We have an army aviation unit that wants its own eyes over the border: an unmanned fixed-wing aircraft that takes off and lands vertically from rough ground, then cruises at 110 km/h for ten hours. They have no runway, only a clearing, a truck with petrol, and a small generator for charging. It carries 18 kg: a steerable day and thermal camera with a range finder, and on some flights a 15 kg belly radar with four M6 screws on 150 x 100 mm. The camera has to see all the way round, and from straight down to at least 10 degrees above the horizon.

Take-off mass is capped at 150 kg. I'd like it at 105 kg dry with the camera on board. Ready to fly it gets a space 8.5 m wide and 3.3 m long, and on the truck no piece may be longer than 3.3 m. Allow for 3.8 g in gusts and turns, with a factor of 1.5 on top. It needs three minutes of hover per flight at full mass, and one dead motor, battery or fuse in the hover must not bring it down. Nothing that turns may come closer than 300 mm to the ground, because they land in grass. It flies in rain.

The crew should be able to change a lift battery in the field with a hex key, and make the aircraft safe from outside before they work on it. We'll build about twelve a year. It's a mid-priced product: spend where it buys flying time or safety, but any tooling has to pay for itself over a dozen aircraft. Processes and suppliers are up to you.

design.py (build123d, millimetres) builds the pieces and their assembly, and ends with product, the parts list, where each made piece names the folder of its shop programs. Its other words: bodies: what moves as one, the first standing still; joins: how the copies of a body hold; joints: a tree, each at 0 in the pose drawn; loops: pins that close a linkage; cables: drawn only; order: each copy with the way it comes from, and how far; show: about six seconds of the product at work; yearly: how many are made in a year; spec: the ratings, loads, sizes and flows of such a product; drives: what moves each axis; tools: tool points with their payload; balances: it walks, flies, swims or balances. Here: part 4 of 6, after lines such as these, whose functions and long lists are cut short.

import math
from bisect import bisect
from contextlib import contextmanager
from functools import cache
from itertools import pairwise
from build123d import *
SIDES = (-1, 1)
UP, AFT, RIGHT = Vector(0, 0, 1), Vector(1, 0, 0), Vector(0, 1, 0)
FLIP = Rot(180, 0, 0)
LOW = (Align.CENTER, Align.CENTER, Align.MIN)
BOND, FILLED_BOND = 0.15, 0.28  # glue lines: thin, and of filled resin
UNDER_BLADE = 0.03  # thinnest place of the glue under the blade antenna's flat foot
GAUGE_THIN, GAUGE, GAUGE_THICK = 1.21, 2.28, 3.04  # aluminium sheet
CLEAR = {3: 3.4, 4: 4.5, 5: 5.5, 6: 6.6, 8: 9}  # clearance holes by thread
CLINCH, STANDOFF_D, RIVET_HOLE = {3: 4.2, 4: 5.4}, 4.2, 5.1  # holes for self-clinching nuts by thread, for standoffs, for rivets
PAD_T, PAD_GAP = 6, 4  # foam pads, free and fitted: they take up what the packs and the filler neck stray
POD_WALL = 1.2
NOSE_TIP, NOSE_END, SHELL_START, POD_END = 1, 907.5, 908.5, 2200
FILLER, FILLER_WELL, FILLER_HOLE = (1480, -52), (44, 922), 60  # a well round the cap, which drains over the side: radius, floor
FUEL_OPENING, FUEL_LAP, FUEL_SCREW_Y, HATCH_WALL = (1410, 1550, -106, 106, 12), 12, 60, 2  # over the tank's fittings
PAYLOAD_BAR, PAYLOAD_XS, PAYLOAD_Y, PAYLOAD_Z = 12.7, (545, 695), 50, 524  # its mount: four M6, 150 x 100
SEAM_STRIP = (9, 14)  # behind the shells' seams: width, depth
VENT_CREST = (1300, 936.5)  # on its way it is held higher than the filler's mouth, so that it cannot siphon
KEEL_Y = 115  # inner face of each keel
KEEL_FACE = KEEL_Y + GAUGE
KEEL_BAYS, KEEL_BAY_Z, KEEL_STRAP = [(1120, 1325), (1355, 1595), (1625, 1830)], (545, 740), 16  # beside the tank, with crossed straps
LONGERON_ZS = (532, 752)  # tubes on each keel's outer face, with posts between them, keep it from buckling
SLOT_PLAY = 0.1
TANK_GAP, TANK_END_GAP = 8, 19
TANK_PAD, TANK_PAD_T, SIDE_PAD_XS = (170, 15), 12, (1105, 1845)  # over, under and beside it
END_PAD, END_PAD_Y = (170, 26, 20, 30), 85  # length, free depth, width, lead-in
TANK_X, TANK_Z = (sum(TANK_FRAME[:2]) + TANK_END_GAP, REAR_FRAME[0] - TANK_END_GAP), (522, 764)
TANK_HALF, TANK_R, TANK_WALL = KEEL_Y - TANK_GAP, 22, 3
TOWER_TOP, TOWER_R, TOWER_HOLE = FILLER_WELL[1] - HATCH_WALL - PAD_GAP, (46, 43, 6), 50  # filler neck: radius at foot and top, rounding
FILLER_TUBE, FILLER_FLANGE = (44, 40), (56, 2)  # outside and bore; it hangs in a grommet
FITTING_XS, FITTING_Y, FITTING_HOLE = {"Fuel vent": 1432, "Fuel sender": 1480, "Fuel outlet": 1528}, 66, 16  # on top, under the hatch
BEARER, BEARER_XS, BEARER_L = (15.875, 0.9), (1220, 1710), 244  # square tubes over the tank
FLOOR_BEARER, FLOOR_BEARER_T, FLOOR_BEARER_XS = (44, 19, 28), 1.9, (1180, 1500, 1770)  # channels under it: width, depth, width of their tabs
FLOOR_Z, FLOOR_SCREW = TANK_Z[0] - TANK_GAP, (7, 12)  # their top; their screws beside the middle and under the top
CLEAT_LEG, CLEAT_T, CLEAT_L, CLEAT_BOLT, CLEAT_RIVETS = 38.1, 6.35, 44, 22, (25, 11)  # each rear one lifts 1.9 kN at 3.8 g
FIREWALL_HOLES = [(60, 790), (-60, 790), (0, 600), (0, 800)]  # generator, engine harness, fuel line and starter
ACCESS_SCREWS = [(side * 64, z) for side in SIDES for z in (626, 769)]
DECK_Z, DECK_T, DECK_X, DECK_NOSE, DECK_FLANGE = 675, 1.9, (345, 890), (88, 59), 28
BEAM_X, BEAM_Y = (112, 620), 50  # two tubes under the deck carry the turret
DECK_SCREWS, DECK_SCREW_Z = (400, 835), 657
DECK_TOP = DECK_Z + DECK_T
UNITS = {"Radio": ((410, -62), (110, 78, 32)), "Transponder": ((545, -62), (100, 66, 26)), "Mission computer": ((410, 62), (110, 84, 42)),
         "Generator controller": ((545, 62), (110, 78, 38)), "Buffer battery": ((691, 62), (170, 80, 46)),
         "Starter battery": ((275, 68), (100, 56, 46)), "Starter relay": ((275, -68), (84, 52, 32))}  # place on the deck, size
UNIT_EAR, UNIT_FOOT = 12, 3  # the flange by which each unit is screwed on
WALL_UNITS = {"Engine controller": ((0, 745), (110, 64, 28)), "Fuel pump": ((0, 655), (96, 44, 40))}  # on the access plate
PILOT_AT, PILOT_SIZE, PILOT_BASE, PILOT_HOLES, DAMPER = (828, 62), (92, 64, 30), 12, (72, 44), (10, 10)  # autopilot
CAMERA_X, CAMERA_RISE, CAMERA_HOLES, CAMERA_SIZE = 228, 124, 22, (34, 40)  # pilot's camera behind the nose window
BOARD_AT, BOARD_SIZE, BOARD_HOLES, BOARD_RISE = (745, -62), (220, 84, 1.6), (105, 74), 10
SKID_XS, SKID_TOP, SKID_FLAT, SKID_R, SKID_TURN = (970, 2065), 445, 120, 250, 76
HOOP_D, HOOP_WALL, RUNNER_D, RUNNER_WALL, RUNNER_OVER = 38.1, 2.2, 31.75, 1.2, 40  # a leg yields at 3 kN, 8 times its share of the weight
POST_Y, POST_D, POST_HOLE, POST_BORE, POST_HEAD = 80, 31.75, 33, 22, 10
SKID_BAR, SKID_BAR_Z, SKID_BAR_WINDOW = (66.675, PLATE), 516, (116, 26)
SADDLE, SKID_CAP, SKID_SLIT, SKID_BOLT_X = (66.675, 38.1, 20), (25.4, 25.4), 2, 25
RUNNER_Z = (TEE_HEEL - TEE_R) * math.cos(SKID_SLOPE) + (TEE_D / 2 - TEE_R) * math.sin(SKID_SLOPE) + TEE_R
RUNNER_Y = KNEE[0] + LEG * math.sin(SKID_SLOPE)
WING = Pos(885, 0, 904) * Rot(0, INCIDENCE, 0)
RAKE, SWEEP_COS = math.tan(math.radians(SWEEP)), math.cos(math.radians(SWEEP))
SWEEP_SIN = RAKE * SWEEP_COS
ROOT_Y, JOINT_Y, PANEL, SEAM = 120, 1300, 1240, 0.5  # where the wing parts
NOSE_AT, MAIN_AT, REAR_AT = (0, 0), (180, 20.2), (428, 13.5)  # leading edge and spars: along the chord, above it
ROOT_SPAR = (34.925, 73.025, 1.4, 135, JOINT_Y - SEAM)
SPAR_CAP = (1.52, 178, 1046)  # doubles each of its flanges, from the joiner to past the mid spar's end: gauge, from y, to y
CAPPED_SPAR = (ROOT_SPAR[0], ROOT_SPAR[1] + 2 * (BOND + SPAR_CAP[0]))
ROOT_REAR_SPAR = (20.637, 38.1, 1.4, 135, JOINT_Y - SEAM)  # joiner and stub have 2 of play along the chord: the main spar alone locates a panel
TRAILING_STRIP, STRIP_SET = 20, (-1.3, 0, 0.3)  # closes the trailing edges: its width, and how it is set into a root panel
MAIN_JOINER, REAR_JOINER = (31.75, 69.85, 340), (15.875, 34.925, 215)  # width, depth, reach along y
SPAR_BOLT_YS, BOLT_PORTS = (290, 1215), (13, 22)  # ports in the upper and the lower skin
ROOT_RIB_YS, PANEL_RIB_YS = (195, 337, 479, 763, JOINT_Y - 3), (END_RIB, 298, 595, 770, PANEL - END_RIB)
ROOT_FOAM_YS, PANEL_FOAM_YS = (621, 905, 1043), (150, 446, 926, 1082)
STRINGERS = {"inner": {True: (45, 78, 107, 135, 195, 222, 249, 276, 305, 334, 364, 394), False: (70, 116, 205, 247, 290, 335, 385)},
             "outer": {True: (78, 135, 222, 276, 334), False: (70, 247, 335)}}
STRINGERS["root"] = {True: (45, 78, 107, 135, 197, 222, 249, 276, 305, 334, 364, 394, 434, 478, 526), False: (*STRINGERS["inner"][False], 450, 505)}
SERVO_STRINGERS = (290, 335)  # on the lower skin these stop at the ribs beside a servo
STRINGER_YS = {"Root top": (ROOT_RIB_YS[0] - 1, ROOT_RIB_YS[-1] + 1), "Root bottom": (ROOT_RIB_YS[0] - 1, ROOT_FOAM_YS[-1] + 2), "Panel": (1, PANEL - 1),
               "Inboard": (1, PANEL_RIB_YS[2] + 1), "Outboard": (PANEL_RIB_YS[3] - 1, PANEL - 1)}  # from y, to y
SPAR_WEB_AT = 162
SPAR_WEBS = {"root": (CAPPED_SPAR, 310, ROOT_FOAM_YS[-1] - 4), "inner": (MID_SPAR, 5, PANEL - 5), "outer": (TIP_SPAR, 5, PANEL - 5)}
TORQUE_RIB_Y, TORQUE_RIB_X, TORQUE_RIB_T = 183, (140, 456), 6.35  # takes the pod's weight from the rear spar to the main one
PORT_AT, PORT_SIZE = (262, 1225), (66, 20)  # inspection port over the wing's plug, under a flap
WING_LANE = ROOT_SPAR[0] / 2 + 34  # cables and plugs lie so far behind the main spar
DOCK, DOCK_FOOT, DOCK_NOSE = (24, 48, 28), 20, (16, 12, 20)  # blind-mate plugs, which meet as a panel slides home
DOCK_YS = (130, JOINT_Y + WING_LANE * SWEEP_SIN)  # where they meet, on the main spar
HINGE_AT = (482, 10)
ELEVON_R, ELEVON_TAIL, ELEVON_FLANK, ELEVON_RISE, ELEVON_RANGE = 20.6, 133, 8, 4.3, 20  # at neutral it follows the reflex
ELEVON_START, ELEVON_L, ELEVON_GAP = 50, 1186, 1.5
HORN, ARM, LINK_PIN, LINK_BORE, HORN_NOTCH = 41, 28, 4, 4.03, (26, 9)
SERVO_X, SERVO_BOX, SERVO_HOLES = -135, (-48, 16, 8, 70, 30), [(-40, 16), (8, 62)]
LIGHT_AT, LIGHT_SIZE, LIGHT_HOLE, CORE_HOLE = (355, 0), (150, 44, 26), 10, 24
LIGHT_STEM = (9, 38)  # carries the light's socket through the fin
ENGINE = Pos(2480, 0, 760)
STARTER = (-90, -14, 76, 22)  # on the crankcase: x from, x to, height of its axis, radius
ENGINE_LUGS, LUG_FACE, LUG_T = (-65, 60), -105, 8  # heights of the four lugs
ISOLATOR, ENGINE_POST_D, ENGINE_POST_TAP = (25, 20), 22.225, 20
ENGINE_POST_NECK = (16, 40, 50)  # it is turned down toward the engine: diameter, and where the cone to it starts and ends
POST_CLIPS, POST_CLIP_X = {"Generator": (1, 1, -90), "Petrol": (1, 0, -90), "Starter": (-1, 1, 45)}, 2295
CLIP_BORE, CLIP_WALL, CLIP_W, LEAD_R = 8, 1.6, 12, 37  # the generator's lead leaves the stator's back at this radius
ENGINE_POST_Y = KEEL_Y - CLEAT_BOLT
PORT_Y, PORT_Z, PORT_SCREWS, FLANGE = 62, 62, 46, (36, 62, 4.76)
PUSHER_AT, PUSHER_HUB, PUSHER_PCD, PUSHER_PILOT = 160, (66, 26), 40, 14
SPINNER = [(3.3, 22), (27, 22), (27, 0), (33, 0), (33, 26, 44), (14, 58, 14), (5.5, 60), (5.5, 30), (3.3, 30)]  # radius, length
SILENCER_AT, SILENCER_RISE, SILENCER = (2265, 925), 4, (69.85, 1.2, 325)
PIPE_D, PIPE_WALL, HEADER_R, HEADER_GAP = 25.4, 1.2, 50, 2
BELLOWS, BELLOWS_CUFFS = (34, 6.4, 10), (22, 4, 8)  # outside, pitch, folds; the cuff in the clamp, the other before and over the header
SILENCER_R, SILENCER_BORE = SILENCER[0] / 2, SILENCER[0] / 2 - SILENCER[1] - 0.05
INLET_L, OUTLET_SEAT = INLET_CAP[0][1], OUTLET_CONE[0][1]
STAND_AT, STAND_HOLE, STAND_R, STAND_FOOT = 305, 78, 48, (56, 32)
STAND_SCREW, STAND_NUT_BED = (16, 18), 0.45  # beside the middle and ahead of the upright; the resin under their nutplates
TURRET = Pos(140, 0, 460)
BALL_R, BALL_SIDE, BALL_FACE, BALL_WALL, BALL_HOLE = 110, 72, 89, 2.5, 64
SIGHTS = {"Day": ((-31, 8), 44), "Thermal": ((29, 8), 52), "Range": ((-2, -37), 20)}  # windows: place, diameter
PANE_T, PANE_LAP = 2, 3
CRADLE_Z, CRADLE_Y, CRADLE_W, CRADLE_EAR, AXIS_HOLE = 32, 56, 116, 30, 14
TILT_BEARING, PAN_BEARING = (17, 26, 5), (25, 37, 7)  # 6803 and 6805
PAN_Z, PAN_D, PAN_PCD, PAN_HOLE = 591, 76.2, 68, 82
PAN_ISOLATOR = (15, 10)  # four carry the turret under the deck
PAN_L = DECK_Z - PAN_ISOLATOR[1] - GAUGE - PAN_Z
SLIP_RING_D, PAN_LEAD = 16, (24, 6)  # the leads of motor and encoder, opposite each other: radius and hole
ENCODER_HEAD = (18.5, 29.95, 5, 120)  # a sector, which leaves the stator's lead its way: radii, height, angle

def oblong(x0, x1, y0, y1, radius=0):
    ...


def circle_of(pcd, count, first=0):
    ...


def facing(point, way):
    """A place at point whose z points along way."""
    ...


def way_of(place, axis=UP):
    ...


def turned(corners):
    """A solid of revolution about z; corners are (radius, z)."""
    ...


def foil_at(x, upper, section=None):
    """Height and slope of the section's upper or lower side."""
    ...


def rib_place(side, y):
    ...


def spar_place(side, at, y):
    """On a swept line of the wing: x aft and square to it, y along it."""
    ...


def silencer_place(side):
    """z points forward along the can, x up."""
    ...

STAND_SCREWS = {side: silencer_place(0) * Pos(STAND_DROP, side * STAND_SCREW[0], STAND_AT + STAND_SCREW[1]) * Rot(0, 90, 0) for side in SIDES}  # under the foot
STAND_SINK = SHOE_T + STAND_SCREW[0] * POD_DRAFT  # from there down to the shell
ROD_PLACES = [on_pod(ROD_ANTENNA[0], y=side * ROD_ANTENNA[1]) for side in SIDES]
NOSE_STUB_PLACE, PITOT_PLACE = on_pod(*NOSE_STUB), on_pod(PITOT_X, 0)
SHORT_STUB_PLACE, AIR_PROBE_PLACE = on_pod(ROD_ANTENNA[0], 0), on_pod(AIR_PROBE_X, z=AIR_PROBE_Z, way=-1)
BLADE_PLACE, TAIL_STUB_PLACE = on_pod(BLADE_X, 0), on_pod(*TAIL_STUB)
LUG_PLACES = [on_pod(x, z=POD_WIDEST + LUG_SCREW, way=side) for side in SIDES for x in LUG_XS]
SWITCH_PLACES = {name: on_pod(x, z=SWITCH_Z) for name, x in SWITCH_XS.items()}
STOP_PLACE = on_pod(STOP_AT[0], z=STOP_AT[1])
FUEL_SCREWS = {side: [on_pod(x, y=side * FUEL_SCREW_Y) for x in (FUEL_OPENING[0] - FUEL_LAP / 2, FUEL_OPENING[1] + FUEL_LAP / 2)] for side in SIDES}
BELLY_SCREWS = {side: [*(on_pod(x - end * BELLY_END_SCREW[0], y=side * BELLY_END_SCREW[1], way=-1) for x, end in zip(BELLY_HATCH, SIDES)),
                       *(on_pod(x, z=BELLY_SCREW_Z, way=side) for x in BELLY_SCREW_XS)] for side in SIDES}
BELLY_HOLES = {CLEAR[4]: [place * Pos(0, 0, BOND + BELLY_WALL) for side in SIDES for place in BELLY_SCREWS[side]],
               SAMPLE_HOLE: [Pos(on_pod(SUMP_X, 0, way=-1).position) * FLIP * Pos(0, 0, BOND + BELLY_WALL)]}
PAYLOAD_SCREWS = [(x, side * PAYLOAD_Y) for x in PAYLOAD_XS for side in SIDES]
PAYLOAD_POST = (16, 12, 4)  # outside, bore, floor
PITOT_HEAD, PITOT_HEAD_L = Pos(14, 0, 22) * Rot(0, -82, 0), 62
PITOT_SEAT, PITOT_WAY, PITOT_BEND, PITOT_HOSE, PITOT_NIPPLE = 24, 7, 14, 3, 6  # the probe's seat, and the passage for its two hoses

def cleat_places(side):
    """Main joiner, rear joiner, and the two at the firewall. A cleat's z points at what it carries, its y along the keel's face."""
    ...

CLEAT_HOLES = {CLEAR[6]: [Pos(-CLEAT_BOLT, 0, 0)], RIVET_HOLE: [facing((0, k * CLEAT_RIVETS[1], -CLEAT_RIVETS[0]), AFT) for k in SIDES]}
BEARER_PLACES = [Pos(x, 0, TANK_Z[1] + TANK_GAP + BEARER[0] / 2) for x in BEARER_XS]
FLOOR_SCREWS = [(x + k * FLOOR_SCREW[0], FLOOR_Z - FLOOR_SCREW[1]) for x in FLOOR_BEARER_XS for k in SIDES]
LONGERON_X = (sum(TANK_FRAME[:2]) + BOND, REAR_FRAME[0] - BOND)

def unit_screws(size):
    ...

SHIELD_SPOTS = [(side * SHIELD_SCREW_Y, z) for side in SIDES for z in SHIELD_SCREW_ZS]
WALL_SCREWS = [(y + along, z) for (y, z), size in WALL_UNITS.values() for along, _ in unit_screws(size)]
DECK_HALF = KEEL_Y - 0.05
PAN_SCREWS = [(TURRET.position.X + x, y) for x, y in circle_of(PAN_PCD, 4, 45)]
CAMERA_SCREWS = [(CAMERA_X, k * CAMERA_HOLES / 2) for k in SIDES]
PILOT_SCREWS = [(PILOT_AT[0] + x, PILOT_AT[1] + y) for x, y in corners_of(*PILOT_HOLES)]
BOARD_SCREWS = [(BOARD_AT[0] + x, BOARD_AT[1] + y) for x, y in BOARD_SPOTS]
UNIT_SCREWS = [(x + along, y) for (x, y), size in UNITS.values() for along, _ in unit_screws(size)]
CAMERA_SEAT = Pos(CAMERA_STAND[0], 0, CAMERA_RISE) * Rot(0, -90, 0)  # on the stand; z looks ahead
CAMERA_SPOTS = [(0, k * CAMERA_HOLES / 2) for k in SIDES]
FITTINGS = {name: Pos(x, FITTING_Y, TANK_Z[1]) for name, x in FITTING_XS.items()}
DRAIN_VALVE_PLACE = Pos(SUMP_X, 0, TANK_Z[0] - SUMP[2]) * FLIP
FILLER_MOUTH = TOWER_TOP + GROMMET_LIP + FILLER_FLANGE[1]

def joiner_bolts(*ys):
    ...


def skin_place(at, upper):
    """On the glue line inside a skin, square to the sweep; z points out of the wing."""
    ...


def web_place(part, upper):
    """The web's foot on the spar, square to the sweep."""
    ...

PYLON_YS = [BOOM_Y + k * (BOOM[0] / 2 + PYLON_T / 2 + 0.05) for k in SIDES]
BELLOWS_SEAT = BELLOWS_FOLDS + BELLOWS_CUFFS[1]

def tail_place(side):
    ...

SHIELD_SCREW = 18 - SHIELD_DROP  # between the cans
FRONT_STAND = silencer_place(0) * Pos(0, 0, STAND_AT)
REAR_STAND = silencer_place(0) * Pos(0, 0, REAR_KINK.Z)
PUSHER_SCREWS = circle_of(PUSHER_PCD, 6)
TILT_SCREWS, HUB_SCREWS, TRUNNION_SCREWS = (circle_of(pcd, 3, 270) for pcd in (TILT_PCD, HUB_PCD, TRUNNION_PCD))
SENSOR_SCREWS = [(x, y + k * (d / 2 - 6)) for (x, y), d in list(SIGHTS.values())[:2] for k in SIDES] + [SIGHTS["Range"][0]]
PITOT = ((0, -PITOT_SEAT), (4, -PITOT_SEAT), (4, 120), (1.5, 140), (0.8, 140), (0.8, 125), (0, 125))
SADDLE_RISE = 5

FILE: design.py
CAP_SEAL, FITTING_SEAL = FILLER_TUBE[1] / 2 + 0.75, FITTING_HOLE / 2 + 0.5  # free radii: each seal is squeezed by about an eighth of its wall
FUEL_CAP, CAP_GRIP = ((0, -16), (CAP_SEAL - 1.5, -16), (CAP_SEAL, -12), (CAP_SEAL, 0), (24, 0), (24, 8, 2), (0, 8)), (40, 8, 20)
FUEL_BUSH = ((FITTING_SEAL - 1, -8), (FITTING_SEAL + 0.7, -TANK_WALL), (FITTING_SEAL, -TANK_WALL), (FITTING_SEAL, 0))  # its barb holds behind the wall
FUEL_VENT = ((2, -8), *FUEL_BUSH, (11, 0), (11, 14), (3.5, 14), (3.5, 26), (2, 26))
FUEL_OUTLET = ((2, -20), (4, -20), (4, -8), *FUEL_BUSH, (12, 0), (12, 26), (4, 26), (4, 38), (2, 38))
DRAIN_VALVE = ((0, -8), *FUEL_BUSH, (11, 0), (11, 6), (6, 6), (6, 16), (0, 16))
FUEL_SENDER = ((0, -225), (4, -225), (4, -8), *FUEL_BUSH, (18, 0), (18, 12, 2), (0, 12))
ENGINE_ISOLATOR = ((0, -18), (3, -18), (3, 0), (ISOLATOR[0] / 2, 0), (ISOLATOR[0] / 2, ISOLATOR[1]), (3, ISOLATOR[1]), (3, ISOLATOR[1] + 18), (0, ISOLATOR[1] + 18))
PILOT_DAMPER = ((0, -5), (1.5, -5), (1.5, 0), (DAMPER[0] / 2, 0), (DAMPER[0] / 2, DAMPER[1]), (1.5, DAMPER[1]), (1.5, 5), (0, 5))
SPIGOT, FILTER_NECK, FILTER_Z = (18, 68, 18.7, 3), 22, -60  # on the throttle body: radius, length, radius and width of its bead
AIR_FILTER = ((0, -50), (30, -50, 4), (35, -12), (FILTER_NECK, -8), (FILTER_NECK, 10), (SPIGOT[0] - 0.5, 10), (SPIGOT[0] - 0.5, -8), (0, -8))
MESH_BUSH = ((SILENCER_R, -4), (STAND_HOLE / 2 - 0.1, -4), (STAND_HOLE / 2 - 0.1, 0), (STAND_HOLE / 2 + 2, 0), (STAND_HOLE / 2 + 2, 1), (STAND_HOLE / 2 - 0.1, 1),
             (STAND_HOLE / 2 - 0.1, 4), (SILENCER_R, 4))
TURRET_DAMPER = ((0, -10), (2, -10), (2, 0), (PAN_ISOLATOR[0] / 2, 0), (PAN_ISOLATOR[0] / 2, PAN_ISOLATOR[1]), (2, PAN_ISOLATOR[1]), (2, 3), (0, 3))
LIGHT_PLUG = ((0, 0), (LIGHT_STEM[0] / 2, 0), (LIGHT_STEM[0] / 2, -8), (7, -8), (7, 14, 3), (0, 14))
SLIP_RING = ((3.05, -14), (SLIP_RING_D / 2, -14), (SLIP_RING_D / 2, 0), (16, 0), (16, 2), (6, 2), (6, 6), (0, 6), (0, 0), (3.05, 0))
SLIP_RING_CORE = ((0, -40), (5.97, -40), (5.97, -14.3), (3, -14.3), (3, -0.3), (0, -0.3))
TILT_STATOR = ((6, -8), (9, -8), (9, 0), (30, 0), (30, 10), (6, 10))
TILT_ROTOR = ((6, -11), (30, -11), (30, -0.3), (9.05, -0.3), (9.05, -8.2), (6, -8.2))


@cache
def make_bellows():
    """z runs aft from the cuff that the band clamp holds. A liner keeps the bore smooth."""
    (outside, pitch, folds), bore, root = BELLOWS, PIPE_D / 2 - PIPE_WALL, PIPE_D / 2 + 1
    starts = [BELLOWS_CUFFS[0] + k * pitch for k in range(folds)]
    waves = [corner for z in starts for corner in ((root, z), (outside / 2, z, 1.5), (outside / 2, z + pitch / 2, 1.5), (root, z + pitch / 2))]
    end = BELLOWS_SEAT + BELLOWS_CUFFS[2]
    return turned([(bore, 0), (PIPE_D / 2, 0), (PIPE_D / 2, starts[0]), *waves[1:], (root, end), (PIPE_D / 2 + 0.05, end), (PIPE_D / 2 + 0.05, BELLOWS_SEAT), (bore, BELLOWS_SEAT)])


def band_clamp(radius, thickness, width, head):
    """Along z, with its screw's housing toward x."""
    with BuildPart() as part:
        Cylinder(radius + thickness, width, align=LOW)
        with Locations((radius + head[0] / 2, 0, width / 2)):
            Box(*head, width)
        Hole(radius)
    return part.part


@cache
def make_silencer_clamp():
    """A mesh bush with a band ahead of it, whose lugs stand on top."""
    with BuildPart() as part:
        add(turned(MESH_BUSH))
        with Locations((0, 0, MESH_BUSH[-1][1])):
            add(band_clamp(SILENCER_R, 2, 10, (14, 10)))
    return part.part


@cache
def make_filter_clamp():
    return band_clamp(FILTER_NECK - 0.4, 0.7, 9, (9, 16))


CLIP_R = CLIP_BORE / 2 + CLIP_WALL
POST_CLIP_REACH = ENGINE_POST_NECK[0] / 2 + CLIP_WALL + CLIP_R - 0.5
LUG_TURN = math.degrees(math.atan2(ENGINE_LUGS[1], ENGINE_POST_Y))
LUG_CLIP_REACH = LEAD_R * math.sin(math.radians(LUG_TURN))  # the lead runs out beside the lug's arm


@cache
def make_post_clip():
    """Two loops, round a post on z and round a lead toward x."""
    loops = ((0, ENGINE_POST_NECK[0] / 2), (POST_CLIP_REACH, CLIP_BORE / 2))
    with BuildPart() as part:
        with BuildSketch():
            for wall, mode in ((CLIP_WALL, Mode.ADD), (0, Mode.SUBTRACT)):
                for x, radius in loops:
                    with Locations((x, 0)):
                        Circle(radius + wall, mode=mode)
        extrude(amount=CLIP_W / 2, both=True)
    return part.part


@cache
def make_lug_clip():
    """A P-clip; its loop lies along x."""
    with BuildPart() as part:
        extrude(oblong(-CLIP_W / 2, CLIP_W / 2, -LUG_CLIP_REACH, CLIP_W / 2), CLIP_WALL)
        with Locations(facing((0, -LUG_CLIP_REACH, CLIP_R - 0.2), AFT)):
            Cylinder(CLIP_R - 0.4, CLIP_W)
            Hole(CLIP_BORE / 2 - 0.5)
        Hole(CLEAR[6] / 2)
    return part.part


@cache
def make_encoder_head():
    inside, outside, height, angle = ENCODER_HEAD
    with BuildPart() as part:
        with BuildSketch(Plane.XZ.rotated((0, 0, 180 - angle / 2))):
            add(oblong(inside, outside, 0, height))
        revolve(axis=Axis.Z, revolution_arc=angle)
    return part.part


@cache
def make_fuel_cap():
    with BuildPart() as part:
        add(turned(FUEL_CAP))
        with BuildSketch():
            SlotOverall(*CAP_GRIP[:2])
        extrude(amount=CAP_GRIP[2])
    return part.part


@cache
def make_pitot_probe():
    """Total pressure enters at its tip, static pressure at four holes in its side; each has a nipple at the rear."""
    with BuildPart() as part:
        add(turned(PITOT))
        with Locations(*(Pos(0, k * PITOT_HOSE / 2, -PITOT_SEAT) * FLIP for k in SIDES)):
            Cylinder(1, PITOT_NIPPLE, align=LOW)
        with Locations(*(facing((0, 0, 100), way) for way in (AFT, RIGHT))):
            Hole(0.4)
    return part.part


@cache
def make_nutplate():
    """Its one lug points along x."""
    with BuildPart() as part:
        Cylinder(5.5, 4, align=LOW)
        with BuildSketch():
            SlotCenterPoint((5, 0), (0, 0), 11)
        extrude(amount=0.8)
        Hole(4 / 2)
    return part.part


@cache
def make_hose_saddle():
    """The hose lies along x."""
    with BuildPart() as part:
        Box(16, 9, SADDLE_RISE - 3, align=LOW)
        with Locations(facing((0, 0, SADDLE_RISE), AFT)):
            Cylinder(4.5, 5)
            Hole(3)
    return part.part


@cache
def make_box(size):
    with BuildPart() as part:
        with BuildSketch():
            RectangleRounded(*size[:2], 2)
        extrude(amount=size[2])
    return part.part


@cache
def make_blade_antenna():
    """A swept blade with a whip at its trailing edge; x runs aft."""
    with BuildPart() as part:
        for height, middle, half, thick in ((0, 0, 72, 13), (52, 6, 58, 8), (102, 38, 18, 4)):
            with BuildSketch(Plane.XY.offset(height)):
                with Locations((middle, 0)):
                    Ellipse(half, thick)
        loft()
        with Locations(Pos(48, 0, 90) * Rot(0, -5, 0)):
            Cylinder(2, 215, align=LOW)
    return part.part


@cache
def make_light_base():
    with BuildPart() as part:
        with BuildSketch():
            Ellipse(LIGHT_SIZE[0] / 2, LIGHT_SIZE[1] / 2)
        extrude(amount=4)
        with GridLocations(22, 1, 3, 1):
            Box(12, 12, 11, align=LOW)
        with Locations(FLIP):
            Cylinder(LIGHT_STEM[0] / 2, LIGHT_STEM[1], align=LOW)
    return part.part


@cache
def make_light_lens():
    length, width, high = LIGHT_SIZE
    with BuildPart() as part:
        for height, share in ((4, 0.96), (14, 0.86), (22, 0.62), (high, 0.3)):
            with BuildSketch(Plane.XY.offset(height)):
                Ellipse(share * length / 2, share * width / 2)
        loft()
        Box(60, 15, 13, align=LOW, mode=Mode.SUBTRACT)
    return part.part


@cache
def make_servo():
    x0, x1, y0, y1, high = SERVO_BOX
    with BuildPart() as part:
        extrude(oblong(x0, x1, y0, y1, 4), high / 2, both=True)
        with Locations(*SERVO_HOLES):
            Hole(3 / 2)
        with Locations(facing((0, y0, 0), RIGHT)):
            Hole(4.03, 12)
    return part.part


@cache
def make_servo_arm():
    with BuildPart() as part:
        with BuildSketch(Plane.XZ):
            Circle(8)
            with Locations((0, -ARM)):
                Circle(5)
            make_hull()
            with Locations((0, -ARM)):
                Circle(LINK_BORE / 2, mode=Mode.SUBTRACT)
        extrude(amount=1.6, both=True)
        with Locations(facing((0, 0, 0), RIGHT)):
            Cylinder(4, SERVO_BOX[2] + 11.8, align=LOW)
            Cylinder(7, SERVO_BOX[2] - 0.2, align=LOW)
    return part.part


@cache
def make_dock(spar, male):
    """Half a blind-mate pair, on a foot behind a spar of this width. It faces -y and meets the other half at y = 0."""
    width, length, high = DOCK
    with BuildPart() as part:
        extrude(oblong(WING_LANE - width / 2, WING_LANE + width / 2, 0.5, length), high / 2, both=True)
        extrude(oblong(spar / 2 + BOND, WING_LANE, length - DOCK_FOOT, length), 3, both=True)
        extrude(oblong(spar / 2 + BOND, spar / 2 + 3, length - DOCK_FOOT, length), high / 2, both=True)
        with BuildSketch(Plane.XZ.offset(-0.5)):
            with Locations((WING_LANE, 0)):
                RectangleRounded(DOCK_NOSE[0] + (not male), DOCK_NOSE[2] + (not male), 4)
        if male:
            extrude(amount=DOCK_NOSE[1], taper=8)
        else:
            extrude(amount=-DOCK_NOSE[1], mode=Mode.SUBTRACT)
    return part.part


@cache
def make_unit(size):
    """A finned box on a flange, with a socket on each long side."""
    length, width, high = size
    with BuildPart() as part:
        with BuildSketch():
            RectangleRounded(length, width - 8, 5)
        extrude(amount=UNIT_FOOT)
        with BuildSketch():
            RectangleRounded(length - 2 * UNIT_EAR, width - 8, 5)
        extrude(amount=high)
        with Locations((0, 0, high)):
            with GridLocations(1, width / 7, 1, 5):
                Box(length - 3 * UNIT_EAR, 4, 6, mode=Mode.SUBTRACT)
        with Locations((0, 0, high / 2)):
            Box(26, width, 12)
        with Locations(*unit_screws(size)):
            Hole(CLEAR[4] / 2)
    return part.part


@cache
def make_autopilot():
    with BuildPart() as part:
        with BuildSketch():
            RectangleRounded(*PILOT_SIZE[:2], 6)
        extrude(amount=PILOT_BASE)
        Box(40, 40, PILOT_SIZE[2], align=LOW)
        with GridLocations(*PILOT_HOLES, 2, 2):
            Hole(CLEAR[3] / 2)
    return part.part


@cache
def make_pilot_camera():
    with BuildPart() as part:
        Box(CAMERA_SIZE[0], *CAMERA_SIZE, align=LOW)
        Cylinder(11, CAMERA_SIZE[1] + 28, align=LOW)
        with Locations(*CAMERA_SPOTS):
            Hole(3 / 2, 8)
    return part.part


def sight_screws(name):
    (x, y), _ = SIGHTS[name]
    return [(a - x, b - y) for a, b in SENSOR_SCREWS if a == x]


@cache
def make_sight(name):
    """A camera core or the range finder, hanging from z = 0."""
    d, length = SIGHTS[name][1], CRADLE_Z + BALL_FACE - BALL_WALL - PANE_T - 2
    with BuildPart() as part:
        with BuildSketch():
            RectangleRounded(d + 2, d + 2, 4)
        extrude(amount=-0.55 * length)
        with Locations(FLIP):
            Cylinder(d / 2, length, align=LOW)
        with Locations((0, 0, -length)):
            Hole(d / 2 - 3, 3)
        with Locations(*sight_screws(name)):
            Hole(4 / 2, 9)
    return part.part


@cache
def make_pane(name):
    return turned([(0, 0), (SIGHTS[name][1] / 2 + PANE_LAP, 0), (SIGHTS[name][1] / 2 + PANE_LAP, PANE_T), (0, PANE_T)])


@cache
def make_tilt_half(corners, face):
    with BuildPart() as part:
        add(turned(corners))
        with Locations(*((x, y, face) for x, y in TILT_SCREWS)):
            Hole(3 / 2, 7)
    return part.part


INTAKE_Z, INTAKE_SCREWS = -62, 72
EXHAUST_SCREWS = [(0, side * PORT_Y + k * PORT_SCREWS / 2) for side in SIDES for k in SIDES]
LUG_SPOTS = [(side * ENGINE_POST_Y, z) for side in SIDES for z in ENGINE_LUGS]


@cache
def make_engine():
    """An opposed twin with a geared starter on its back; x lies along the crank."""
    with BuildPart() as barrel:
        Cylinder(37, 200, align=LOW)
        for height in range(110, 190, 13):
            with BuildSketch(Plane.XY.offset(height)):
                RectangleRounded(114, 100, 20)
            extrude(amount=3)
        with BuildSketch(Plane.XY.offset(190)):
            RectangleRounded(122, 108, 12)
        extrude(amount=36)
        with Locations((0, 0, 226)):
            with GridLocations(1, 15, 1, 7):
                Box(130, 9, 44, mode=Mode.SUBTRACT)
        Cylinder(12, 250, align=LOW)
    with BuildPart() as part:
        with Locations(Rot(0, 90, 0)):
            add(turned([(0, -135), (20, -135), (20, LUG_FACE + 1), (32, LUG_FACE + 1), (32, -78), (56, -62), (56, 62), (34, 90), (27, 147.8), (0, 147.8)]))
        with Locations(Rot(90, 0, 0), Rot(-90, 0, 0)):
            add(barrel.part)
        with Locations(facing((STARTER[0], 0, STARTER[2]), AFT)):
            Cylinder(STARTER[3], STARTER[1] - STARTER[0], align=LOW)
        with Locations((STARTER[0] + 12, 0, 0)):
            Box(20, 36, STARTER[2], align=LOW)
        with BuildSketch(Plane.YZ.offset(LUG_FACE)):
            for spot in LUG_SPOTS:
                SlotCenterPoint((spot[0] / 2, spot[1] / 2), spot, 30)
            with Locations(*LUG_SPOTS):
                Circle(CLEAR[6] / 2, mode=Mode.SUBTRACT)
        extrude(amount=LUG_T, dir=AFT)
        with GridLocations(1, 2 * PORT_Y, 1, 2):
            Box(FLANGE[0], FLANGE[1] - 2, PORT_Z, align=LOW)
        with Locations(FLIP):
            Box(50, INTAKE_SCREWS + 16, -INTAKE_Z, align=LOW)
        with Locations(*((0, side * PORT_Y, PORT_Z) for side in SIDES), (0, 0, INTAKE_Z)):
            Hole(11, 24)
        with Locations(*((x, y, PORT_Z) for x, y in EXHAUST_SCREWS), *((0, side * INTAKE_SCREWS / 2, INTAKE_Z) for side in SIDES)):
            Hole(5 / 2, 14)
        with Locations(Rot(0, 90, 0)):
            Hole(12.55)
    return part.part


PUSHER_FACE = PUSHER_AT + PUSHER_HUB[1] + GAUGE_THICK
CRANK_NOSE = PUSHER_FACE + SPINNER[0][1] - 0.2


@cache
def make_crank():
    """z lies along the crank, toward the propeller's flange."""
    with BuildPart() as part:
        add(turned([(4, -150), (12.5, -150), (12.5, 148), (PUSHER_HUB[0] / 2, 148), (PUSHER_HUB[0] / 2, PUSHER_AT), (PUSHER_PILOT / 2, PUSHER_AT),
                    (PUSHER_PILOT / 2, CRANK_NOSE), (3, CRANK_NOSE), (3, CRANK_NOSE - 16), (0, CRANK_NOSE - 16), (0, -130), (4, -130)]))
        with Locations(*((x, y, PUSHER_AT) for x, y in PUSHER_SCREWS)):
            Hole(5 / 2, 13)
    return part.part


# Both halves of the generator are 0.03 tight on their seats
GENERATOR_STATOR = ((19.985, -134), (45, -134), (45, -114), (26, -114), (26, LUG_FACE), (19.985, LUG_FACE))
GENERATOR_BELL = ((4.5, -156), (54, -156, 4), (54, -113), (45.8, -113), (45.8, -146), (18, -146), (18, -137), (12.485, -137), (12.485, -150), (4.5, -150))
THROTTLE_AXIS = -28


@cache
def make_throttle_body():
    """Hangs from z = 0, with its actuator aft and its injector ahead."""
    with BuildPart() as part:
        with BuildSketch():
            SlotOverall(INTAKE_SCREWS + 16, 44, rotation=90)
        extrude(amount=-6)
        with Locations(FLIP):
            Box(46, 44, 48, align=LOW)
            radius, length, bead, width = SPIGOT
            add(turned([(0, 0), (radius, 0), (radius, length - width - 2), (bead, length - width - 1.5), (bead, length - 2), (radius - 0.8, length), (0, length)]))
        with Locations((42, 0, THROTTLE_AXIS)):
            Box(40, 40, 36)
        with Locations(facing((0, 0, -14), -AFT)):
            Cylinder(7, 58, align=LOW)
        Hole(14)
        with Locations(facing((0, 0, THROTTLE_AXIS), AFT)):
            Hole(3.03, 20)
        with GridLocations(1, INTAKE_SCREWS, 1, 2):
            Hole(CLEAR[5] / 2)
    return part.part


@cache
def make_butterfly():
    with BuildPart() as part:
        Cylinder(13.7, 1.2)
        Cylinder(3, 39.6, rotation=(0, 90, 0))
    return part.part


# ---- Putting it together: each step places its copies, and names their body and their joins.
# Metal threads without a lock nut are set with medium threadlocker, but no liquid goes near the formed sheet, which it would crack:
# the screws of cover, hatches, stand and fins carry a dry nylon patch, and the nuts of antennas and switches get a dab of neutral silicone.
HERE = Location()
PLACES, BODIES, JOINS, ORDER = {}, {"airframe": []}, [], []
JOINTS, LOOPS, DRIVES = [], [], []
BENCH = [ORDER]
HAND = {-1: "left", 1: "right"}


def copy_of(piece, place, body="airframe", to=(), how="glue"):
    PLACES.setdefault(piece, []).append(place)
    name = f"{piece}-{len(PLACES[piece])}"
    BODIES.setdefault(body, []).append(name)
    JOINS.extend([name, other, how] for other in to)
    return name


def step(names, way, travel):
    BENCH[-1].append({"put": names, "from": list(way), "travel": travel})
    return names


def thread_in(names, *moves):
    """Copies that go in by several straight moves, given from their place outward."""
    BENCH[-1].append({"put": names, "path": [list(move) for move in moves]})
    return names


def put(piece, places, way=None, travel=40, **joined):
    """Copies that come in from way, or else each along its own z."""
    ways = {}
    for place in places if isinstance(places, list) else [places]:
        ways.setdefault(tuple(round(v, 6) + 0 for v in way or way_of(place)), []).append(copy_of(piece, place, **joined))
    return [name for along, names in ways.items() for name in step(names, along, travel)]


@contextmanager
def aside(name, way, travel, first=None):
    """The steps inside are done on the bench, and the whole goes in as one; first is a short move next to its place."""
    BENCH.append([])
    yield
    ORDER.append({"group": name, "steps": BENCH.pop()})
    if first:
        thread_in([f"@{name}"], first, way * travel)
    else:
        step([f"@{name}"], way, travel)


def hinge(name, on, place, axis=UP, **more):
    JOINTS.append({"name": name, "type": "hinge", "on": on, "moves": name, "at": list(place.position), "axis": list(way_of(place, axis)), **more})


def drive(joint, by, rated, peak, speed):
    DRIVES.append({"joint": joint, "by": by, "rated": rated, "peak": peak, "speed": speed})


def at_spots(place, spots, z=0, turn=HERE):
    return [place * Pos(x, y, z) * turn for x, y in spots]


def fit_antenna(piece, places):
    put(piece, [place * Pos(0, 0, BOND) for place in places])
    put("Thin nut M8", [place * Pos(0, 0, -POD_WALL - 0.35) * FLIP for place in places], travel=20)


PAYLOAD_SOCKET, PAYLOAD_SOCKET_SIZE = facing((PAYLOAD_XS[1] - PAYLOAD_BAR / 2 - BOND, 0, PAYLOAD_Z + PAYLOAD_BAR / 2), -AFT), (24, 24, 20)
VENT_SADDLE = Plane((VENT_CREST[0], SEAM_STRIP[0] / 2 + BOND, VENT_CREST[1]), AFT, RIGHT).location


def post_clip_place(name):
    side, lug, turn = POST_CLIPS[name]
    return Plane.YZ.offset(POST_CLIP_X).location * Pos(side * ENGINE_POST_Y, ENGINE.position.Z + ENGINE_LUGS[lug]) * Rot(0, 0, turn)

def build_chassis():
    seam = put("Seam frame", HERE)
    keels = []
    for side in SIDES:
        with aside(f"{HAND[side]} keel", -UP, 450):
            keels += put("Keel", Pos(0, side * (KEEL_Y + GAUGE / 2), 0), to=seam)
            put("Cleat", cleat_places(side), -RIGHT * side)
            put("Rivet", [cleat * hole * Pos(0, 0, GAUGE) for cleat in cleat_places(side) for hole in CLEAT_HOLES[RIVET_HOLE]], travel=15)
            put("Clinch nut M4", [facing((x, side * KEEL_FACE, z), RIGHT * side) for x, z in FLOOR_SCREWS], travel=10, to=keels[-1:], how="press")
            put("Tank pad", [Plane((x, side * KEEL_Y, sum(TANK_Z) / 2), UP, -RIGHT * side).location for x in SIDE_PAD_XS], travel=20, to=keels[-1:])
    frames = {name: put(f"{name} frame", HERE, UP, 400, to=keels) for name in ("Nose", "Tank", "Rear")}
    put("Skid bar", [Pos(x, 0, SKID_BAR_Z) for x in SKID_XS], RIGHT, 260, to=keels)
    bars = put("Payload bar", [Pos(x, 0, PAYLOAD_Z) for x in PAYLOAD_XS], RIGHT, 260, to=keels)
    put("Payload socket", PAYLOAD_SOCKET, travel=15, to=bars[1:])
    for keel, side in zip(keels, SIDES):
        y = side * (KEEL_FACE + BOND + BEARER[0] / 2)
        rails = put("Longeron", [Pos(sum(LONGERON_X) / 2, y, z) * Rot(0, 0, 90) for z in LONGERON_ZS], RIGHT * side, 30, to=[keel])
        posts = [Pos((before[1] + after[0]) / 2, y, sum(LONGERON_ZS) / 2) * Rot(90, 0, 0) for before, after in zip(KEEL_BAYS, KEEL_BAYS[1:])]
        put("Keel post", posts, RIGHT * side, 30, to=[keel, *rails])
    put("Bay curtain", HERE, AFT, 15, to=seam)
    for bearer, x in zip(put("Bearer", BEARER_PLACES, RIGHT, 260, to=keels), BEARER_XS):
        put("Tank pad", Plane((x, 0, TANK_Z[1] + TANK_GAP), RIGHT, -UP).location, travel=20, to=[bearer])
    for name, x, end in zip(("Tank", "Rear"), TANK_X, SIDES):
        pads = [Plane((x + end * TANK_END_GAP, side * END_PAD_Y, sum(TANK_Z) / 2), UP, -RIGHT * end).location for side in SIDES]
        put("End pad", pads, -AFT * end, 30, to=frames[name])
    joiners = []  # a spanner reaches their bolts through the wing openings and the fuel hatch
    for piece, at, joiner, bolt in (("Main joiner", MAIN_AT, MAIN_JOINER, "Hex bolt M6x85"), ("Rear joiner", REAR_AT, REAR_JOINER, "Hex bolt M6x50")):
        place = WING * Pos(at[0], 0, at[1])
        joiners += put(piece, place, travel=120)
        put(bolt, at_spots(place, joiner_bolts(ENGINE_POST_Y), joiner[1] / 2), travel=100)
        put("Lock nut M6", at_spots(place, joiner_bolts(ENGINE_POST_Y), -joiner[1] / 2 - CLEAT_T, FLIP), travel=20)
    put("Wing socket", [dock_place(side, DOCK_YS[0], -1) for side in SIDES], way_of(WING, AFT), 10, to=joiners[:1])
    strips = put("Front keelson", HERE, -UP, 30, to=seam + frames["Tank"]) + put("Rear keelson", HERE, -UP, 30, to=frames["Rear"])
    strips += put("Rear spine", HERE, UP, 30, to=frames["Rear"]) + put("Front spine", HERE, UP, 30, to=seam)
    put("Hose saddle", VENT_SADDLE, travel=15, to=strips[-1:])
    with aside("firewall", AFT, 60):
        firewall = put("Firewall", HERE)
        wall = Plane.YZ.offset(POD_END).location
        put("Grommet", at_spots(wall, FIREWALL_HOLES, -GAUGE_THICK), travel=10)
        put("Clinch nut M4", at_spots(wall, ACCESS_SCREWS + SHIELD_SPOTS, -GAUGE_THICK, FLIP), travel=10, to=firewall, how="press")
    with aside("access plate", AFT, 30):
        plate = put("Access plate", HERE)
        put("Clinch nut M4", at_spots(wall, WALL_SCREWS, 0, FLIP), travel=10, to=plate, how="press")
        for name, (spot, _) in WALL_UNITS.items():
            put(name, wall * Pos(*spot, GAUGE))
        put("Screw M4x8", at_spots(wall, WALL_SCREWS, GAUGE + UNIT_FOOT), travel=15)
    put("Screw M4x8", at_spots(wall, ACCESS_SCREWS, GAUGE), travel=15)
    posts = dict(zip(LUG_SPOTS, put("Engine post", at_spots(wall * Pos(0, ENGINE.position.Z), LUG_SPOTS))))
    for name, (side, lug, _) in POST_CLIPS.items():
        put("Post clip", post_clip_place(name), travel=80, to=[posts[side * ENGINE_POST_Y, ENGINE_LUGS[lug]]], how="clamp")
    put("Cap screw M6x20", at_spots(wall * Pos(0, ENGINE.position.Z), LUG_SPOTS, -GAUGE_THICK - CLEAT_T, FLIP), travel=25)
    return frames["Nose"] + seam, seam + frames["Tank"] + frames["Rear"] + firewall + strips


def build_pan_drive():
    base = Pos(TURRET.position.X, 0, PAN_Z)
    with aside("pan drive", -UP, 100):
        housing = put("Pan housing", base)
        for z in (3, 3 + PAN_BEARING[2]):
            step([copy_of("Pan bearing outer", base * Pos(0, 0, z), to=housing, how="press"), copy_of("Pan bearing inner", base * Pos(0, 0, z), "pan")], UP, 90)
        shaft = put("Pan shaft", base, -UP, 70, body="pan", to=["Pan bearing inner-1", "Pan bearing inner-2"], how="press")
        put("Pan spacer", base * Pos(0, 0, 17), travel=70, body="pan")
        motor = step([copy_of("Pan stator", base * Pos(0, 0, 26), to=housing), copy_of("Pan rotor", base * Pos(0, 0, 26), "pan", shaft)], UP, 70)
        step([copy_of("Encoder head", base * Pos(0, 0, 42), to=housing), copy_of("Encoder ring", base * Pos(0, 0, 42), "pan", shaft)], UP, 50)
        put("Shaft nut", base * Pos(0, 0, 48), body="pan")
        cap, top = put("Pan cap", base * Pos(0, 0, PAN_L)), base * Pos(0, 0, PAN_L + GAUGE)
        put("Cap grommet", at_spots(base, circle_of(2 * PAN_LEAD[0], 2), PAN_L), travel=10)
        step([copy_of("Slip ring", top, to=cap), copy_of("Slip ring core", top, "pan", shaft)], UP, 50)
        put("Turret isolator", at_spots(top, circle_of(PAN_PCD, 4, 45)), travel=15)
    put("Screw M4x8", at_spots(HERE, PAN_SCREWS, DECK_TOP), travel=15)
    hinge("pan", "airframe", TURRET)
    drive("pan", motor, 0.6, 1.8, 90)


CAMERA_FOOT = Pos(CAMERA_X, 0, DECK_TOP)


def build_deck():
    with aside("deck", UP, 330):
        deck = put("Deck", HERE)
        inside = [facing((x, side * (DECK_HALF - DECK_T), DECK_SCREW_Z), -RIGHT * side) for side in SIDES for x in DECK_SCREWS]
        put("Clinch nut M4", inside, travel=10, to=deck, how="press")
        put("Clinch nut M4", at_spots(HERE, CAMERA_SCREWS + UNIT_SCREWS, DECK_Z, FLIP), travel=10, to=deck, how="press")
        put("Clinch nut M3", at_spots(HERE, PILOT_SCREWS, DECK_Z, FLIP), travel=10, to=deck, how="press")
        put("Standoff M3", at_spots(HERE, BOARD_SCREWS, DECK_Z), -UP, 15, to=deck, how="press")
        put("Turret beam", [Pos(sum(BEAM_X) / 2, side * BEAM_Y, DECK_Z - BEARER[0] / 2 - SLOT_PLAY) * Rot(0, 0, 90) for side in SIDES], -UP, 20, to=deck)
        put("Power board", Pos(*BOARD_AT, DECK_Z + BOARD_RISE))
        put("Screw M3x6", at_spots(HERE, BOARD_SCREWS, DECK_Z + BOARD_RISE + BOARD_SIZE[2]), travel=10)
        for name, (spot, _) in UNITS.items():
            put(name, Pos(*spot, DECK_TOP))
        put("Screw M4x8", at_spots(HERE, UNIT_SCREWS, DECK_TOP + UNIT_FOOT), travel=15)
        put("Damper", at_spots(HERE, PILOT_SCREWS, DECK_TOP), travel=10)
        put("Autopilot", Pos(*PILOT_AT, DECK_TOP + DAMPER[1]))
        put("Cap screw M3x16", at_spots(HERE, PILOT_SCREWS, DECK_TOP + DAMPER[1] + PILOT_BASE), travel=20)
        with aside("pilot's camera", UP, 40):
            put("Camera stand", CAMERA_FOOT)
            put("Pilot camera", CAMERA_FOOT * CAMERA_SEAT)
            put("Screw M3x8", at_spots(CAMERA_FOOT * CAMERA_SEAT, CAMERA_SPOTS, -GAUGE_THICK, FLIP), travel=12)
        put("Screw M4x8", at_spots(HERE, CAMERA_SCREWS, DECK_TOP + GAUGE_THICK), travel=15)
        build_pan_drive()
    put("Screw M4x10", [facing((x, side * KEEL_FACE, DECK_SCREW_Z), RIGHT * side) for side in SIDES for x in DECK_SCREWS], travel=15)


def fit_shell(side, bonded):
    with aside(f"{HAND[side]} shell", RIGHT * side, 400):
        shell = put(f"{HAND[side].title()} shell", HERE, to=bonded)
        for first, second, *others in (FUEL_SCREWS[side], BELLY_SCREWS[side]):  # the foremost lug of each row points ahead
            seats = [(first * Rot(0, 0, 180), BOND), (second, BOND), *((place, FILLED_BOND) for place in others)]
            put("Nutplate", [place * Pos(0, 0, -POD_WALL - bed) * FLIP for place, bed in seats], travel=10, to=shell)
        put("Nutplate", STAND_SCREWS[side] * Pos(0, 0, -STAND_SINK - POD_WALL - STAND_NUT_BED) * FLIP, travel=10, to=shell)
        if side > 0:
            fit_antenna("Stub antenna", [TAIL_STUB_PLACE])
    return shell


def fit_tank():
    """From below, and out again the same way, once its hoses and its lead are pulled off through the fuel hatch."""
    with aside("tank", -UP, 480):
        tank = put("Tank", HERE)
        for name, place in FITTINGS.items():
            put(name, place, travel=240, to=tank, how="press")
        put("Drain valve", DRAIN_VALVE_PLACE, to=tank, how="press")
        grommet = put("Filler grommet", Pos(*FILLER, TOWER_TOP - TANK_WALL), travel=10, to=tank, how="press")
        filler = put("Filler tube", Pos(*FILLER, FILLER_MOUTH), travel=190, to=grommet, how="press")
    for x in FLOOR_BEARER_XS:
        with aside(f"floor bearer at {x}", -UP, 70):
            bearer = put("Floor bearer", Pos(x, 0, FLOOR_Z))
            put("Tank pad", [Plane((x + k * (TANK_PAD[1] + 1) / 2, 0, FLOOR_Z), RIGHT, UP).location for k in SIDES], travel=15, to=bearer)
    put("Screw M4x8", [facing((x, side * (DECK_HALF - FLOOR_BEARER_T), z), -RIGHT * side) for side in SIDES for x, z in FLOOR_SCREWS], travel=15)
    put("Belly hatch", HERE, -UP, 50)
    put("Screw M4x8", BELLY_HOLES[CLEAR[4]], travel=15)
    return filler


def close_pod(nose_frames, frames):
    left = fit_shell(-1, frames)
    right = fit_shell(1, frames + left)
    filler = fit_tank()
    with aside("fuel hatch", UP, 40):
        hatch = put("Fuel hatch", HERE)
        put("Neck seal", Pos(*FILLER, TOWER_TOP + PAD_GAP) * FLIP, travel=15, to=hatch)
    put("Screw M4x10", [place * Pos(0, 0, BOND + HATCH_WALL) for side in SIDES for place in FUEL_SCREWS[side]], travel=15)
    put("Blade antenna", BLADE_PLACE * Pos(0, 0, UNDER_BLADE), to=left + right)
    put("Fuel cap", Pos(*FILLER, FILLER_MOUTH), to=filler, how="press")
    with aside("nose tub", -UP, 260):
        tub = put("Nose tub", HERE, to=nose_frames)
        for place in LUG_PLACES:
            seat = place * Pos(0, 0, -POD_WALL - FILLED_BOND) * Rot(0, 0, 180 * (place.position.Y > 0))
            with aside(f"lug {LUG_PLACES.index(place) + 1}", -way_of(place), 20):
                lug = put("Cover lug", seat, to=tub)
                put("Clinch nut M4", seat * Pos(0, 0, -GAUGE_THICK) * FLIP, travel=10, to=lug, how="press")
        for name, place in SWITCH_PLACES.items():
            put(name, place * Pos(0, 0, -POD_WALL - BOND), -way_of(place), 30)
        put("Panel nut", [place * Pos(0, 0, 0.05) for place in SWITCH_PLACES.values()], travel=30)
    put("Payload hatch", HERE, -UP, 60)
    put("Screw M6x12", at_spots(HERE, PAYLOAD_SCREWS, PAYLOAD_Z - PAYLOAD_POST[2], FLIP), travel=60)
    with aside("nose cover", UP, 300):
        cover = put("Nose cover", HERE)
        put("Nose window", HERE, -UP, 260, to=cover)
        for side in SIDES:
            put(f"{HAND[side].title()} vent", HERE, RIGHT * side, to=cover)
        fit_antenna("Rod antenna", ROD_PLACES)
        fit_antenna("Stub antenna", [NOSE_STUB_PLACE])
        fit_antenna("Short antenna", [SHORT_STUB_PLACE])
        put("Air probe", AIR_PROBE_PLACE * Pos(0, 0, BOND), to=cover)
        mast = put("Pitot mast", PITOT_PLACE * Pos(0, 0, BOND), to=cover)
        put("Pitot probe", PITOT_PLACE * Pos(0, 0, BOND) * PITOT_HEAD * Pos(0, 0, PITOT_HEAD_L), travel=40, to=mast)
        put("Kill switch", STOP_PLACE * Pos(0, 0, -POD_WALL - FILLED_BOND), -way_of(STOP_PLACE), 30)  # the wall is more curved here
        put("Panel nut", STOP_PLACE * Pos(0, 0, 0.05), travel=30)
    put("Screw M4x8", [place * Pos(0, 0, BOND) for place in LUG_PLACES], travel=15)
    return left + right


def build_skids():
    tops = [Pos(x, side * POST_Y, SKID_TOP) for x in SKID_XS for side in SIDES]
    put("Skid post", [top * Pos(0, 0, SKID_SLIT / 2) for top in tops], -UP, 60)
    put("Cap screw M8x20", [Pos(top.position.X, top.position.Y, SKID_BAR_Z - POST_HEAD) * FLIP for top in tops], travel=70)
    with aside("skids", -UP, 60):
        hoops, runners, tees = [], [], {side: [] for side in SIDES}
        for x in SKID_XS:
            with aside(f"hoop at {x}", AFT * (1 if x > SKID_XS[0] else -1), 80):
                hoop = put("Hoop", Pos(x, 0, SKID_TOP))
                hoops += hoop * 2
                for side in SIDES:
                    tees[side] += put("Skid tee", foot := Pos(x, side * RUNNER_Y, RUNNER_Z) * Rot(side * (90 - SKID_TURN), 0, 0), -way_of(foot), 60, to=hoop)
            for side in SIDES if x == SKID_XS[0] else ():
                runners += put("Runner", facing((x - RUNNER_OVER, side * RUNNER_Y, RUNNER_Z), AFT), travel=100, to=tees[side])
        JOINS.extend([runner, tees[side][1], "glue"] for runner, side in zip(runners, SIDES))
        for runner, side in zip(runners, SIDES):
            ends = [facing((x + k * RUNNER_OVER, side * RUNNER_Y, RUNNER_Z), AFT * k) for x, k in zip(SKID_XS, SIDES)]
            put("Runner plug", ends, travel=20, to=[runner], how="press")
    for top, hoop in zip(tops, hoops):
        put("Skid cap", top * FLIP * Pos(0, 0, SKID_SLIT / 2), travel=30, to=[hoop], how="clamp")
    put("Cap screw M6x40", [top * FLIP * Pos(k * SKID_BOLT_X, 0, SKID_SLIT / 2 + SKID_CAP[1]) for top in tops for k in SIDES], travel=45)  # to 4 N m


LUG_CLIP_PLACE = ENGINE * Plane.YZ.location * Pos(*LUG_SPOTS[-1], LUG_FACE + LUG_T) * Rot(0, 0, LUG_TURN)


def build_power_plant(shells):
    shaft = ENGINE * Plane.YZ.location
    put("Isolator", at_spots(shaft, LUG_SPOTS, LUG_FACE - ISOLATOR[1]))
    with aside("engine", AFT, 120):
        engine = step([copy_of("Engine", ENGINE), copy_of("Crank", shaft, "pusher")], UP, 40)
        step([copy_of("Generator stator", shaft, to=engine[:1], how="press"), copy_of("Generator bell", shaft, "pusher", engine[1:], "press")], -AFT, 60)
        put("Generator screw", shaft * Pos(0, 0, GENERATOR_BELL[0][1]) * FLIP, travel=25, body="pusher")  # left-handed: the generator's drag tightens it
        intake = ENGINE * Pos(0, 0, INTAKE_Z)
        throttle = step([copy_of("Throttle body", intake), copy_of("Butterfly", intake * Pos(0, 0, THROTTLE_AXIS), "throttle")], -UP, 40)
        put("Cap screw M5x16", [intake * Pos(0, side * INTAKE_SCREWS / 2, -6) * FLIP for side in SIDES], travel=20)
        with aside("air filter", -UP, 25):
            neck = put("Air filter", intake * Pos(0, 0, FILTER_Z), to=throttle[:1], how="press")
            put("Filter clamp", intake * Pos(0, 0, FILTER_Z - 1) * Rot(0, 0, 90), travel=20, to=neck, how="clamp")  # ahead of the spigot's bead
    put("Lug clip", LUG_CLIP_PLACE, travel=12)
    put("Lock nut M6", [*at_spots(shaft, LUG_SPOTS[:-1], LUG_FACE + LUG_T), LUG_CLIP_PLACE * Pos(0, 0, CLIP_WALL)], travel=12)
    put("Stand shoe", HERE, UP, 10, to=shells)
    with aside("exhaust", UP, 80):
        front = put("Front stand", FRONT_STAND)
        bands = put("Silencer clamp", at_spots(FRONT_STAND, [(0, side * PORT_Y) for side in SIDES]), travel=10, to=front, how="weld")
        put("Heat shield", silencer_place(0), -way_of(silencer_place(0)), 50)
        put("Screw M4x8", joint := FRONT_STAND * Pos(SHIELD_SCREW, 0), travel=15)
        put("Thin nut M4", joint * Pos(0, 0, -2 * GAUGE_THIN) * FLIP, travel=10)
        with aside("rear stand", AFT, 20):  # the cans slide in its rings as they warm
            rear = put("Rear stand", REAR_STAND)
            put("Silencer ring", at_spots(REAR_STAND, [(0, side * PORT_Y) for side in SIDES]), travel=10, to=rear, how="weld")
        for side, band in zip(SIDES, bands):
            port, can = ENGINE * Pos(0, side * PORT_Y, PORT_Z), silencer_place(side)
            with aside(f"{HAND[side]} silencer", -way_of(can), 560):
                shell = put("Silencer can", can, to=[band], how="clamp")
                inlet = put("Inlet cap", can * FLIP, travel=15, to=shell, how="weld")  # TIG
                cone = put("Outlet cone", can * Pos(0, 0, SILENCER[2]), travel=15, to=shell, how="weld")
                put("Tail pipe", tail_place(side), travel=15, to=cone, how="weld")
            clamp = put("Exhaust clamp", can * Pos(0, 0, -INLET_L - HEADER_GAP / 2 - 20), -way_of(can), 30, to=inlet, how="clamp")
            with aside(f"{HAND[side]} header", -way_of(can), 25):
                header = put("Header", port)
                bellows = put("Bellows", can * FLIP * Pos(0, 0, INLET_L + HEADER_GAP), way_of(can), 15, to=header, how="weld")
                JOINS.append([*bellows, *clamp, "clamp"])
                put("Header flange", port, -UP, 15, to=header, how="weld")
    thread_in([copy_of("Screw M4x8", place) for place in at_spots(Plane.YZ.offset(POD_END).location, SHIELD_SPOTS, 2 * GAUGE_THIN)], AFT * 25, UP * 180)
    put("Screw M4x16", [place * Pos(0, 0, GAUGE_THIN) for place in STAND_SCREWS.values()], travel=20)
    put("Cap screw M5x16", at_spots(ENGINE, EXHAUST_SCREWS, PORT_Z + FLANGE[2]), travel=20)
    put("Pusher", shaft * Pos(0, 0, PUSHER_AT + PUSHER_HUB[1]) * FLIP, AFT, 60, body="pusher")  # faces ahead; turns anticlockwise seen from behind
    put("Pusher plate", shaft * Pos(0, 0, PUSHER_AT + PUSHER_HUB[1]), body="pusher")
    put("Cap screw M5x40", at_spots(shaft, PUSHER_SCREWS, PUSHER_FACE), travel=45, body="pusher")
    put("Spinner", shaft * Pos(0, 0, PUSHER_FACE), body="pusher")
    put("Cap screw M6x20", shaft * Pos(0, 0, PUSHER_FACE + SPINNER[-1][1]), travel=50, body="pusher")
    hinge("pusher", "airframe", shaft)
    drive("pusher", engine, 16, 18, 6500 * 6)
    hinge("throttle", "airframe", intake * Pos(0, 0, THROTTLE_AXIS), AFT, range=[0, 80])
    drive("throttle", throttle, 0.5, 1, 200)


def over(side):
    """Turns a piece that is drawn for the right wing over, for the left."""
    return FLIP if side < 0 else HERE


def thread_ribs(side, ribs, way, travel, spar):
    """Ribs, given by piece and by y, that slide onto a spar together. Their names come back by y."""
    names = {y: copy_of(piece, rib_place(side, y), to=spar) for piece, ys in ribs.items() for y in ys}
    step(list(names.values()), way, travel)
    return names


def dock_place(side, y, way):
    """way is 1 for a half that lies outboard of where the two meet."""
    return spar_place(side, MAIN_AT, y) * over(side * way)


def elevon_place(side, start, along):
    return spar_place(side, HINGE_AT, start) * Pos(0, side * along, 0) * Rot(0, -ELEVON_RISE, 0)


def stiffen(side, which, start, ribs, flanges):
    """Lays stringers into the notches of the ribs, given by y, and bonds the spar webs to the lower and the upper flange; their names come back by skin, to which they are bonded."""
    names, (_, first, last) = {True: [], False: []}, SPAR_WEBS[which]
    crossed = [rib for y, rib in ribs.items() if first + 10 < y - start < last - 10]
    for upper, row in STRINGERS[which].items():
        for at in row:
            parted = not upper and at in SERVO_STRINGERS
            for kind in ["Root top" if upper else "Root bottom"] if which == "root" else ["Inboard", "Outboard"] if parted else ["Panel"]:
                line = spar_place(side, NOSE_AT, start + sum(STRINGER_YS[kind]) / 2) * Pos(0, side * at * RAKE)
                names[upper] += put(f"{kind} stringer", line * skin_place(at, upper), travel=12)
        line = spar_place(side, NOSE_AT, start + first) * Pos(0, side * SPAR_WEB_AT * RAKE)
        names[upper] += put(f"{which.title()} spar web", line * web_place(which, upper) * Rot(0, 0, 180 * (side < 0)), travel=15, to=[flanges[upper], *crossed])
    return names


WRAP_WAY = way_of(WING, Vector(-1, 0, 0.21).normalized())  # an upper skin comes from ahead, rising with its own tail


def build_root_panel(side):
    out, normal, hand = way_of(spar_place(side, MAIN_AT, 0), RIGHT * side), way_of(WING), HAND[side].title()
    with aside(f"{HAND[side]} root panel", out, 400):
        spar = put("Root spar", spar_place(side, MAIN_AT, ROOT_SPAR[3]) * over(side))
        caps = []  # a pin through the bolt's hole locates each while it cures
        for k in SIDES:
            caps += put("Spar cap", spar_place(side, MAIN_AT, SPAR_CAP[1]) * Pos(0, 0, k * (CAPPED_SPAR[1] - SPAR_CAP[0]) / 2) * over(side), normal * k, 20, to=spar)
        by_y = thread_ribs(side, {"Sleeve rib": ROOT_RIB_YS[:-1], "Root foam rib": ROOT_FOAM_YS}, -out, 1000, spar + caps)
        ribs = put("Torque rib", rib_place(side, TORQUE_RIB_Y), -out, 80, to=spar + caps)
        for piece, y in zip(("Inner pylon plate", "Outer pylon plate"), PYLON_YS):
            by_y |= thread_ribs(side, {piece: [y]}, out, 300, spar)
        put("Wing plug", [dock_place(side, y, -k) for y, k in zip(DOCK_YS, SIDES)], way_of(WING, AFT), 10, to=spar)
        by_y |= thread_ribs(side, {"Root rib": ROOT_RIB_YS[-1:]}, out, 40, spar)
        ribs += by_y.values()
        put("Root rear spar", spar_place(side, REAR_AT, ROOT_REAR_SPAR[3]) * over(side), out, 1250, to=ribs)
        strips = stiffen(side, "root", 0, by_y, caps)
        bottom = put(f"{hand} root bottom", spar_place(side, NOSE_AT, ROOT_Y), -normal, 260, to=ribs + strips[False])
        tail = elevon_place(side, JOINT_Y + ELEVON_TAIL * SWEEP_SIN - 8, -ELEVON_L / 2) * Pos(STRIP_SET)
        edge = put("Trailing strip", tail, to=bottom)  # a bead of filled resin behind it covers the edges of both skins
        top = put(f"{hand} root top", spar_place(side, NOSE_AT, ROOT_Y), WRAP_WAY, 700, to=ribs + strips[True] + bottom + edge)
        height, slope = foil_at(PORT_AT[0], True)
        flap = rib_place(side, PORT_AT[1]) * Plane((PORT_AT[0], 0, height + 0.05), (1, 0, slope), (-slope, side * RAKE * slope, 1)).location
        put("Port flap", flap, travel=10, to=top)
    bolt_spar(side, SPAR_BOLT_YS[0], CAPPED_SPAR)


def bolt_spar(side, y, spar):
    put("Bolt M6x85", spar_place(side, MAIN_AT, y) * Pos(0, 0, spar[1] / 2), travel=100)
    put("Lock nut M6", spar_place(side, MAIN_AT, y) * Pos(0, 0, -spar[1] / 2) * FLIP, travel=20)
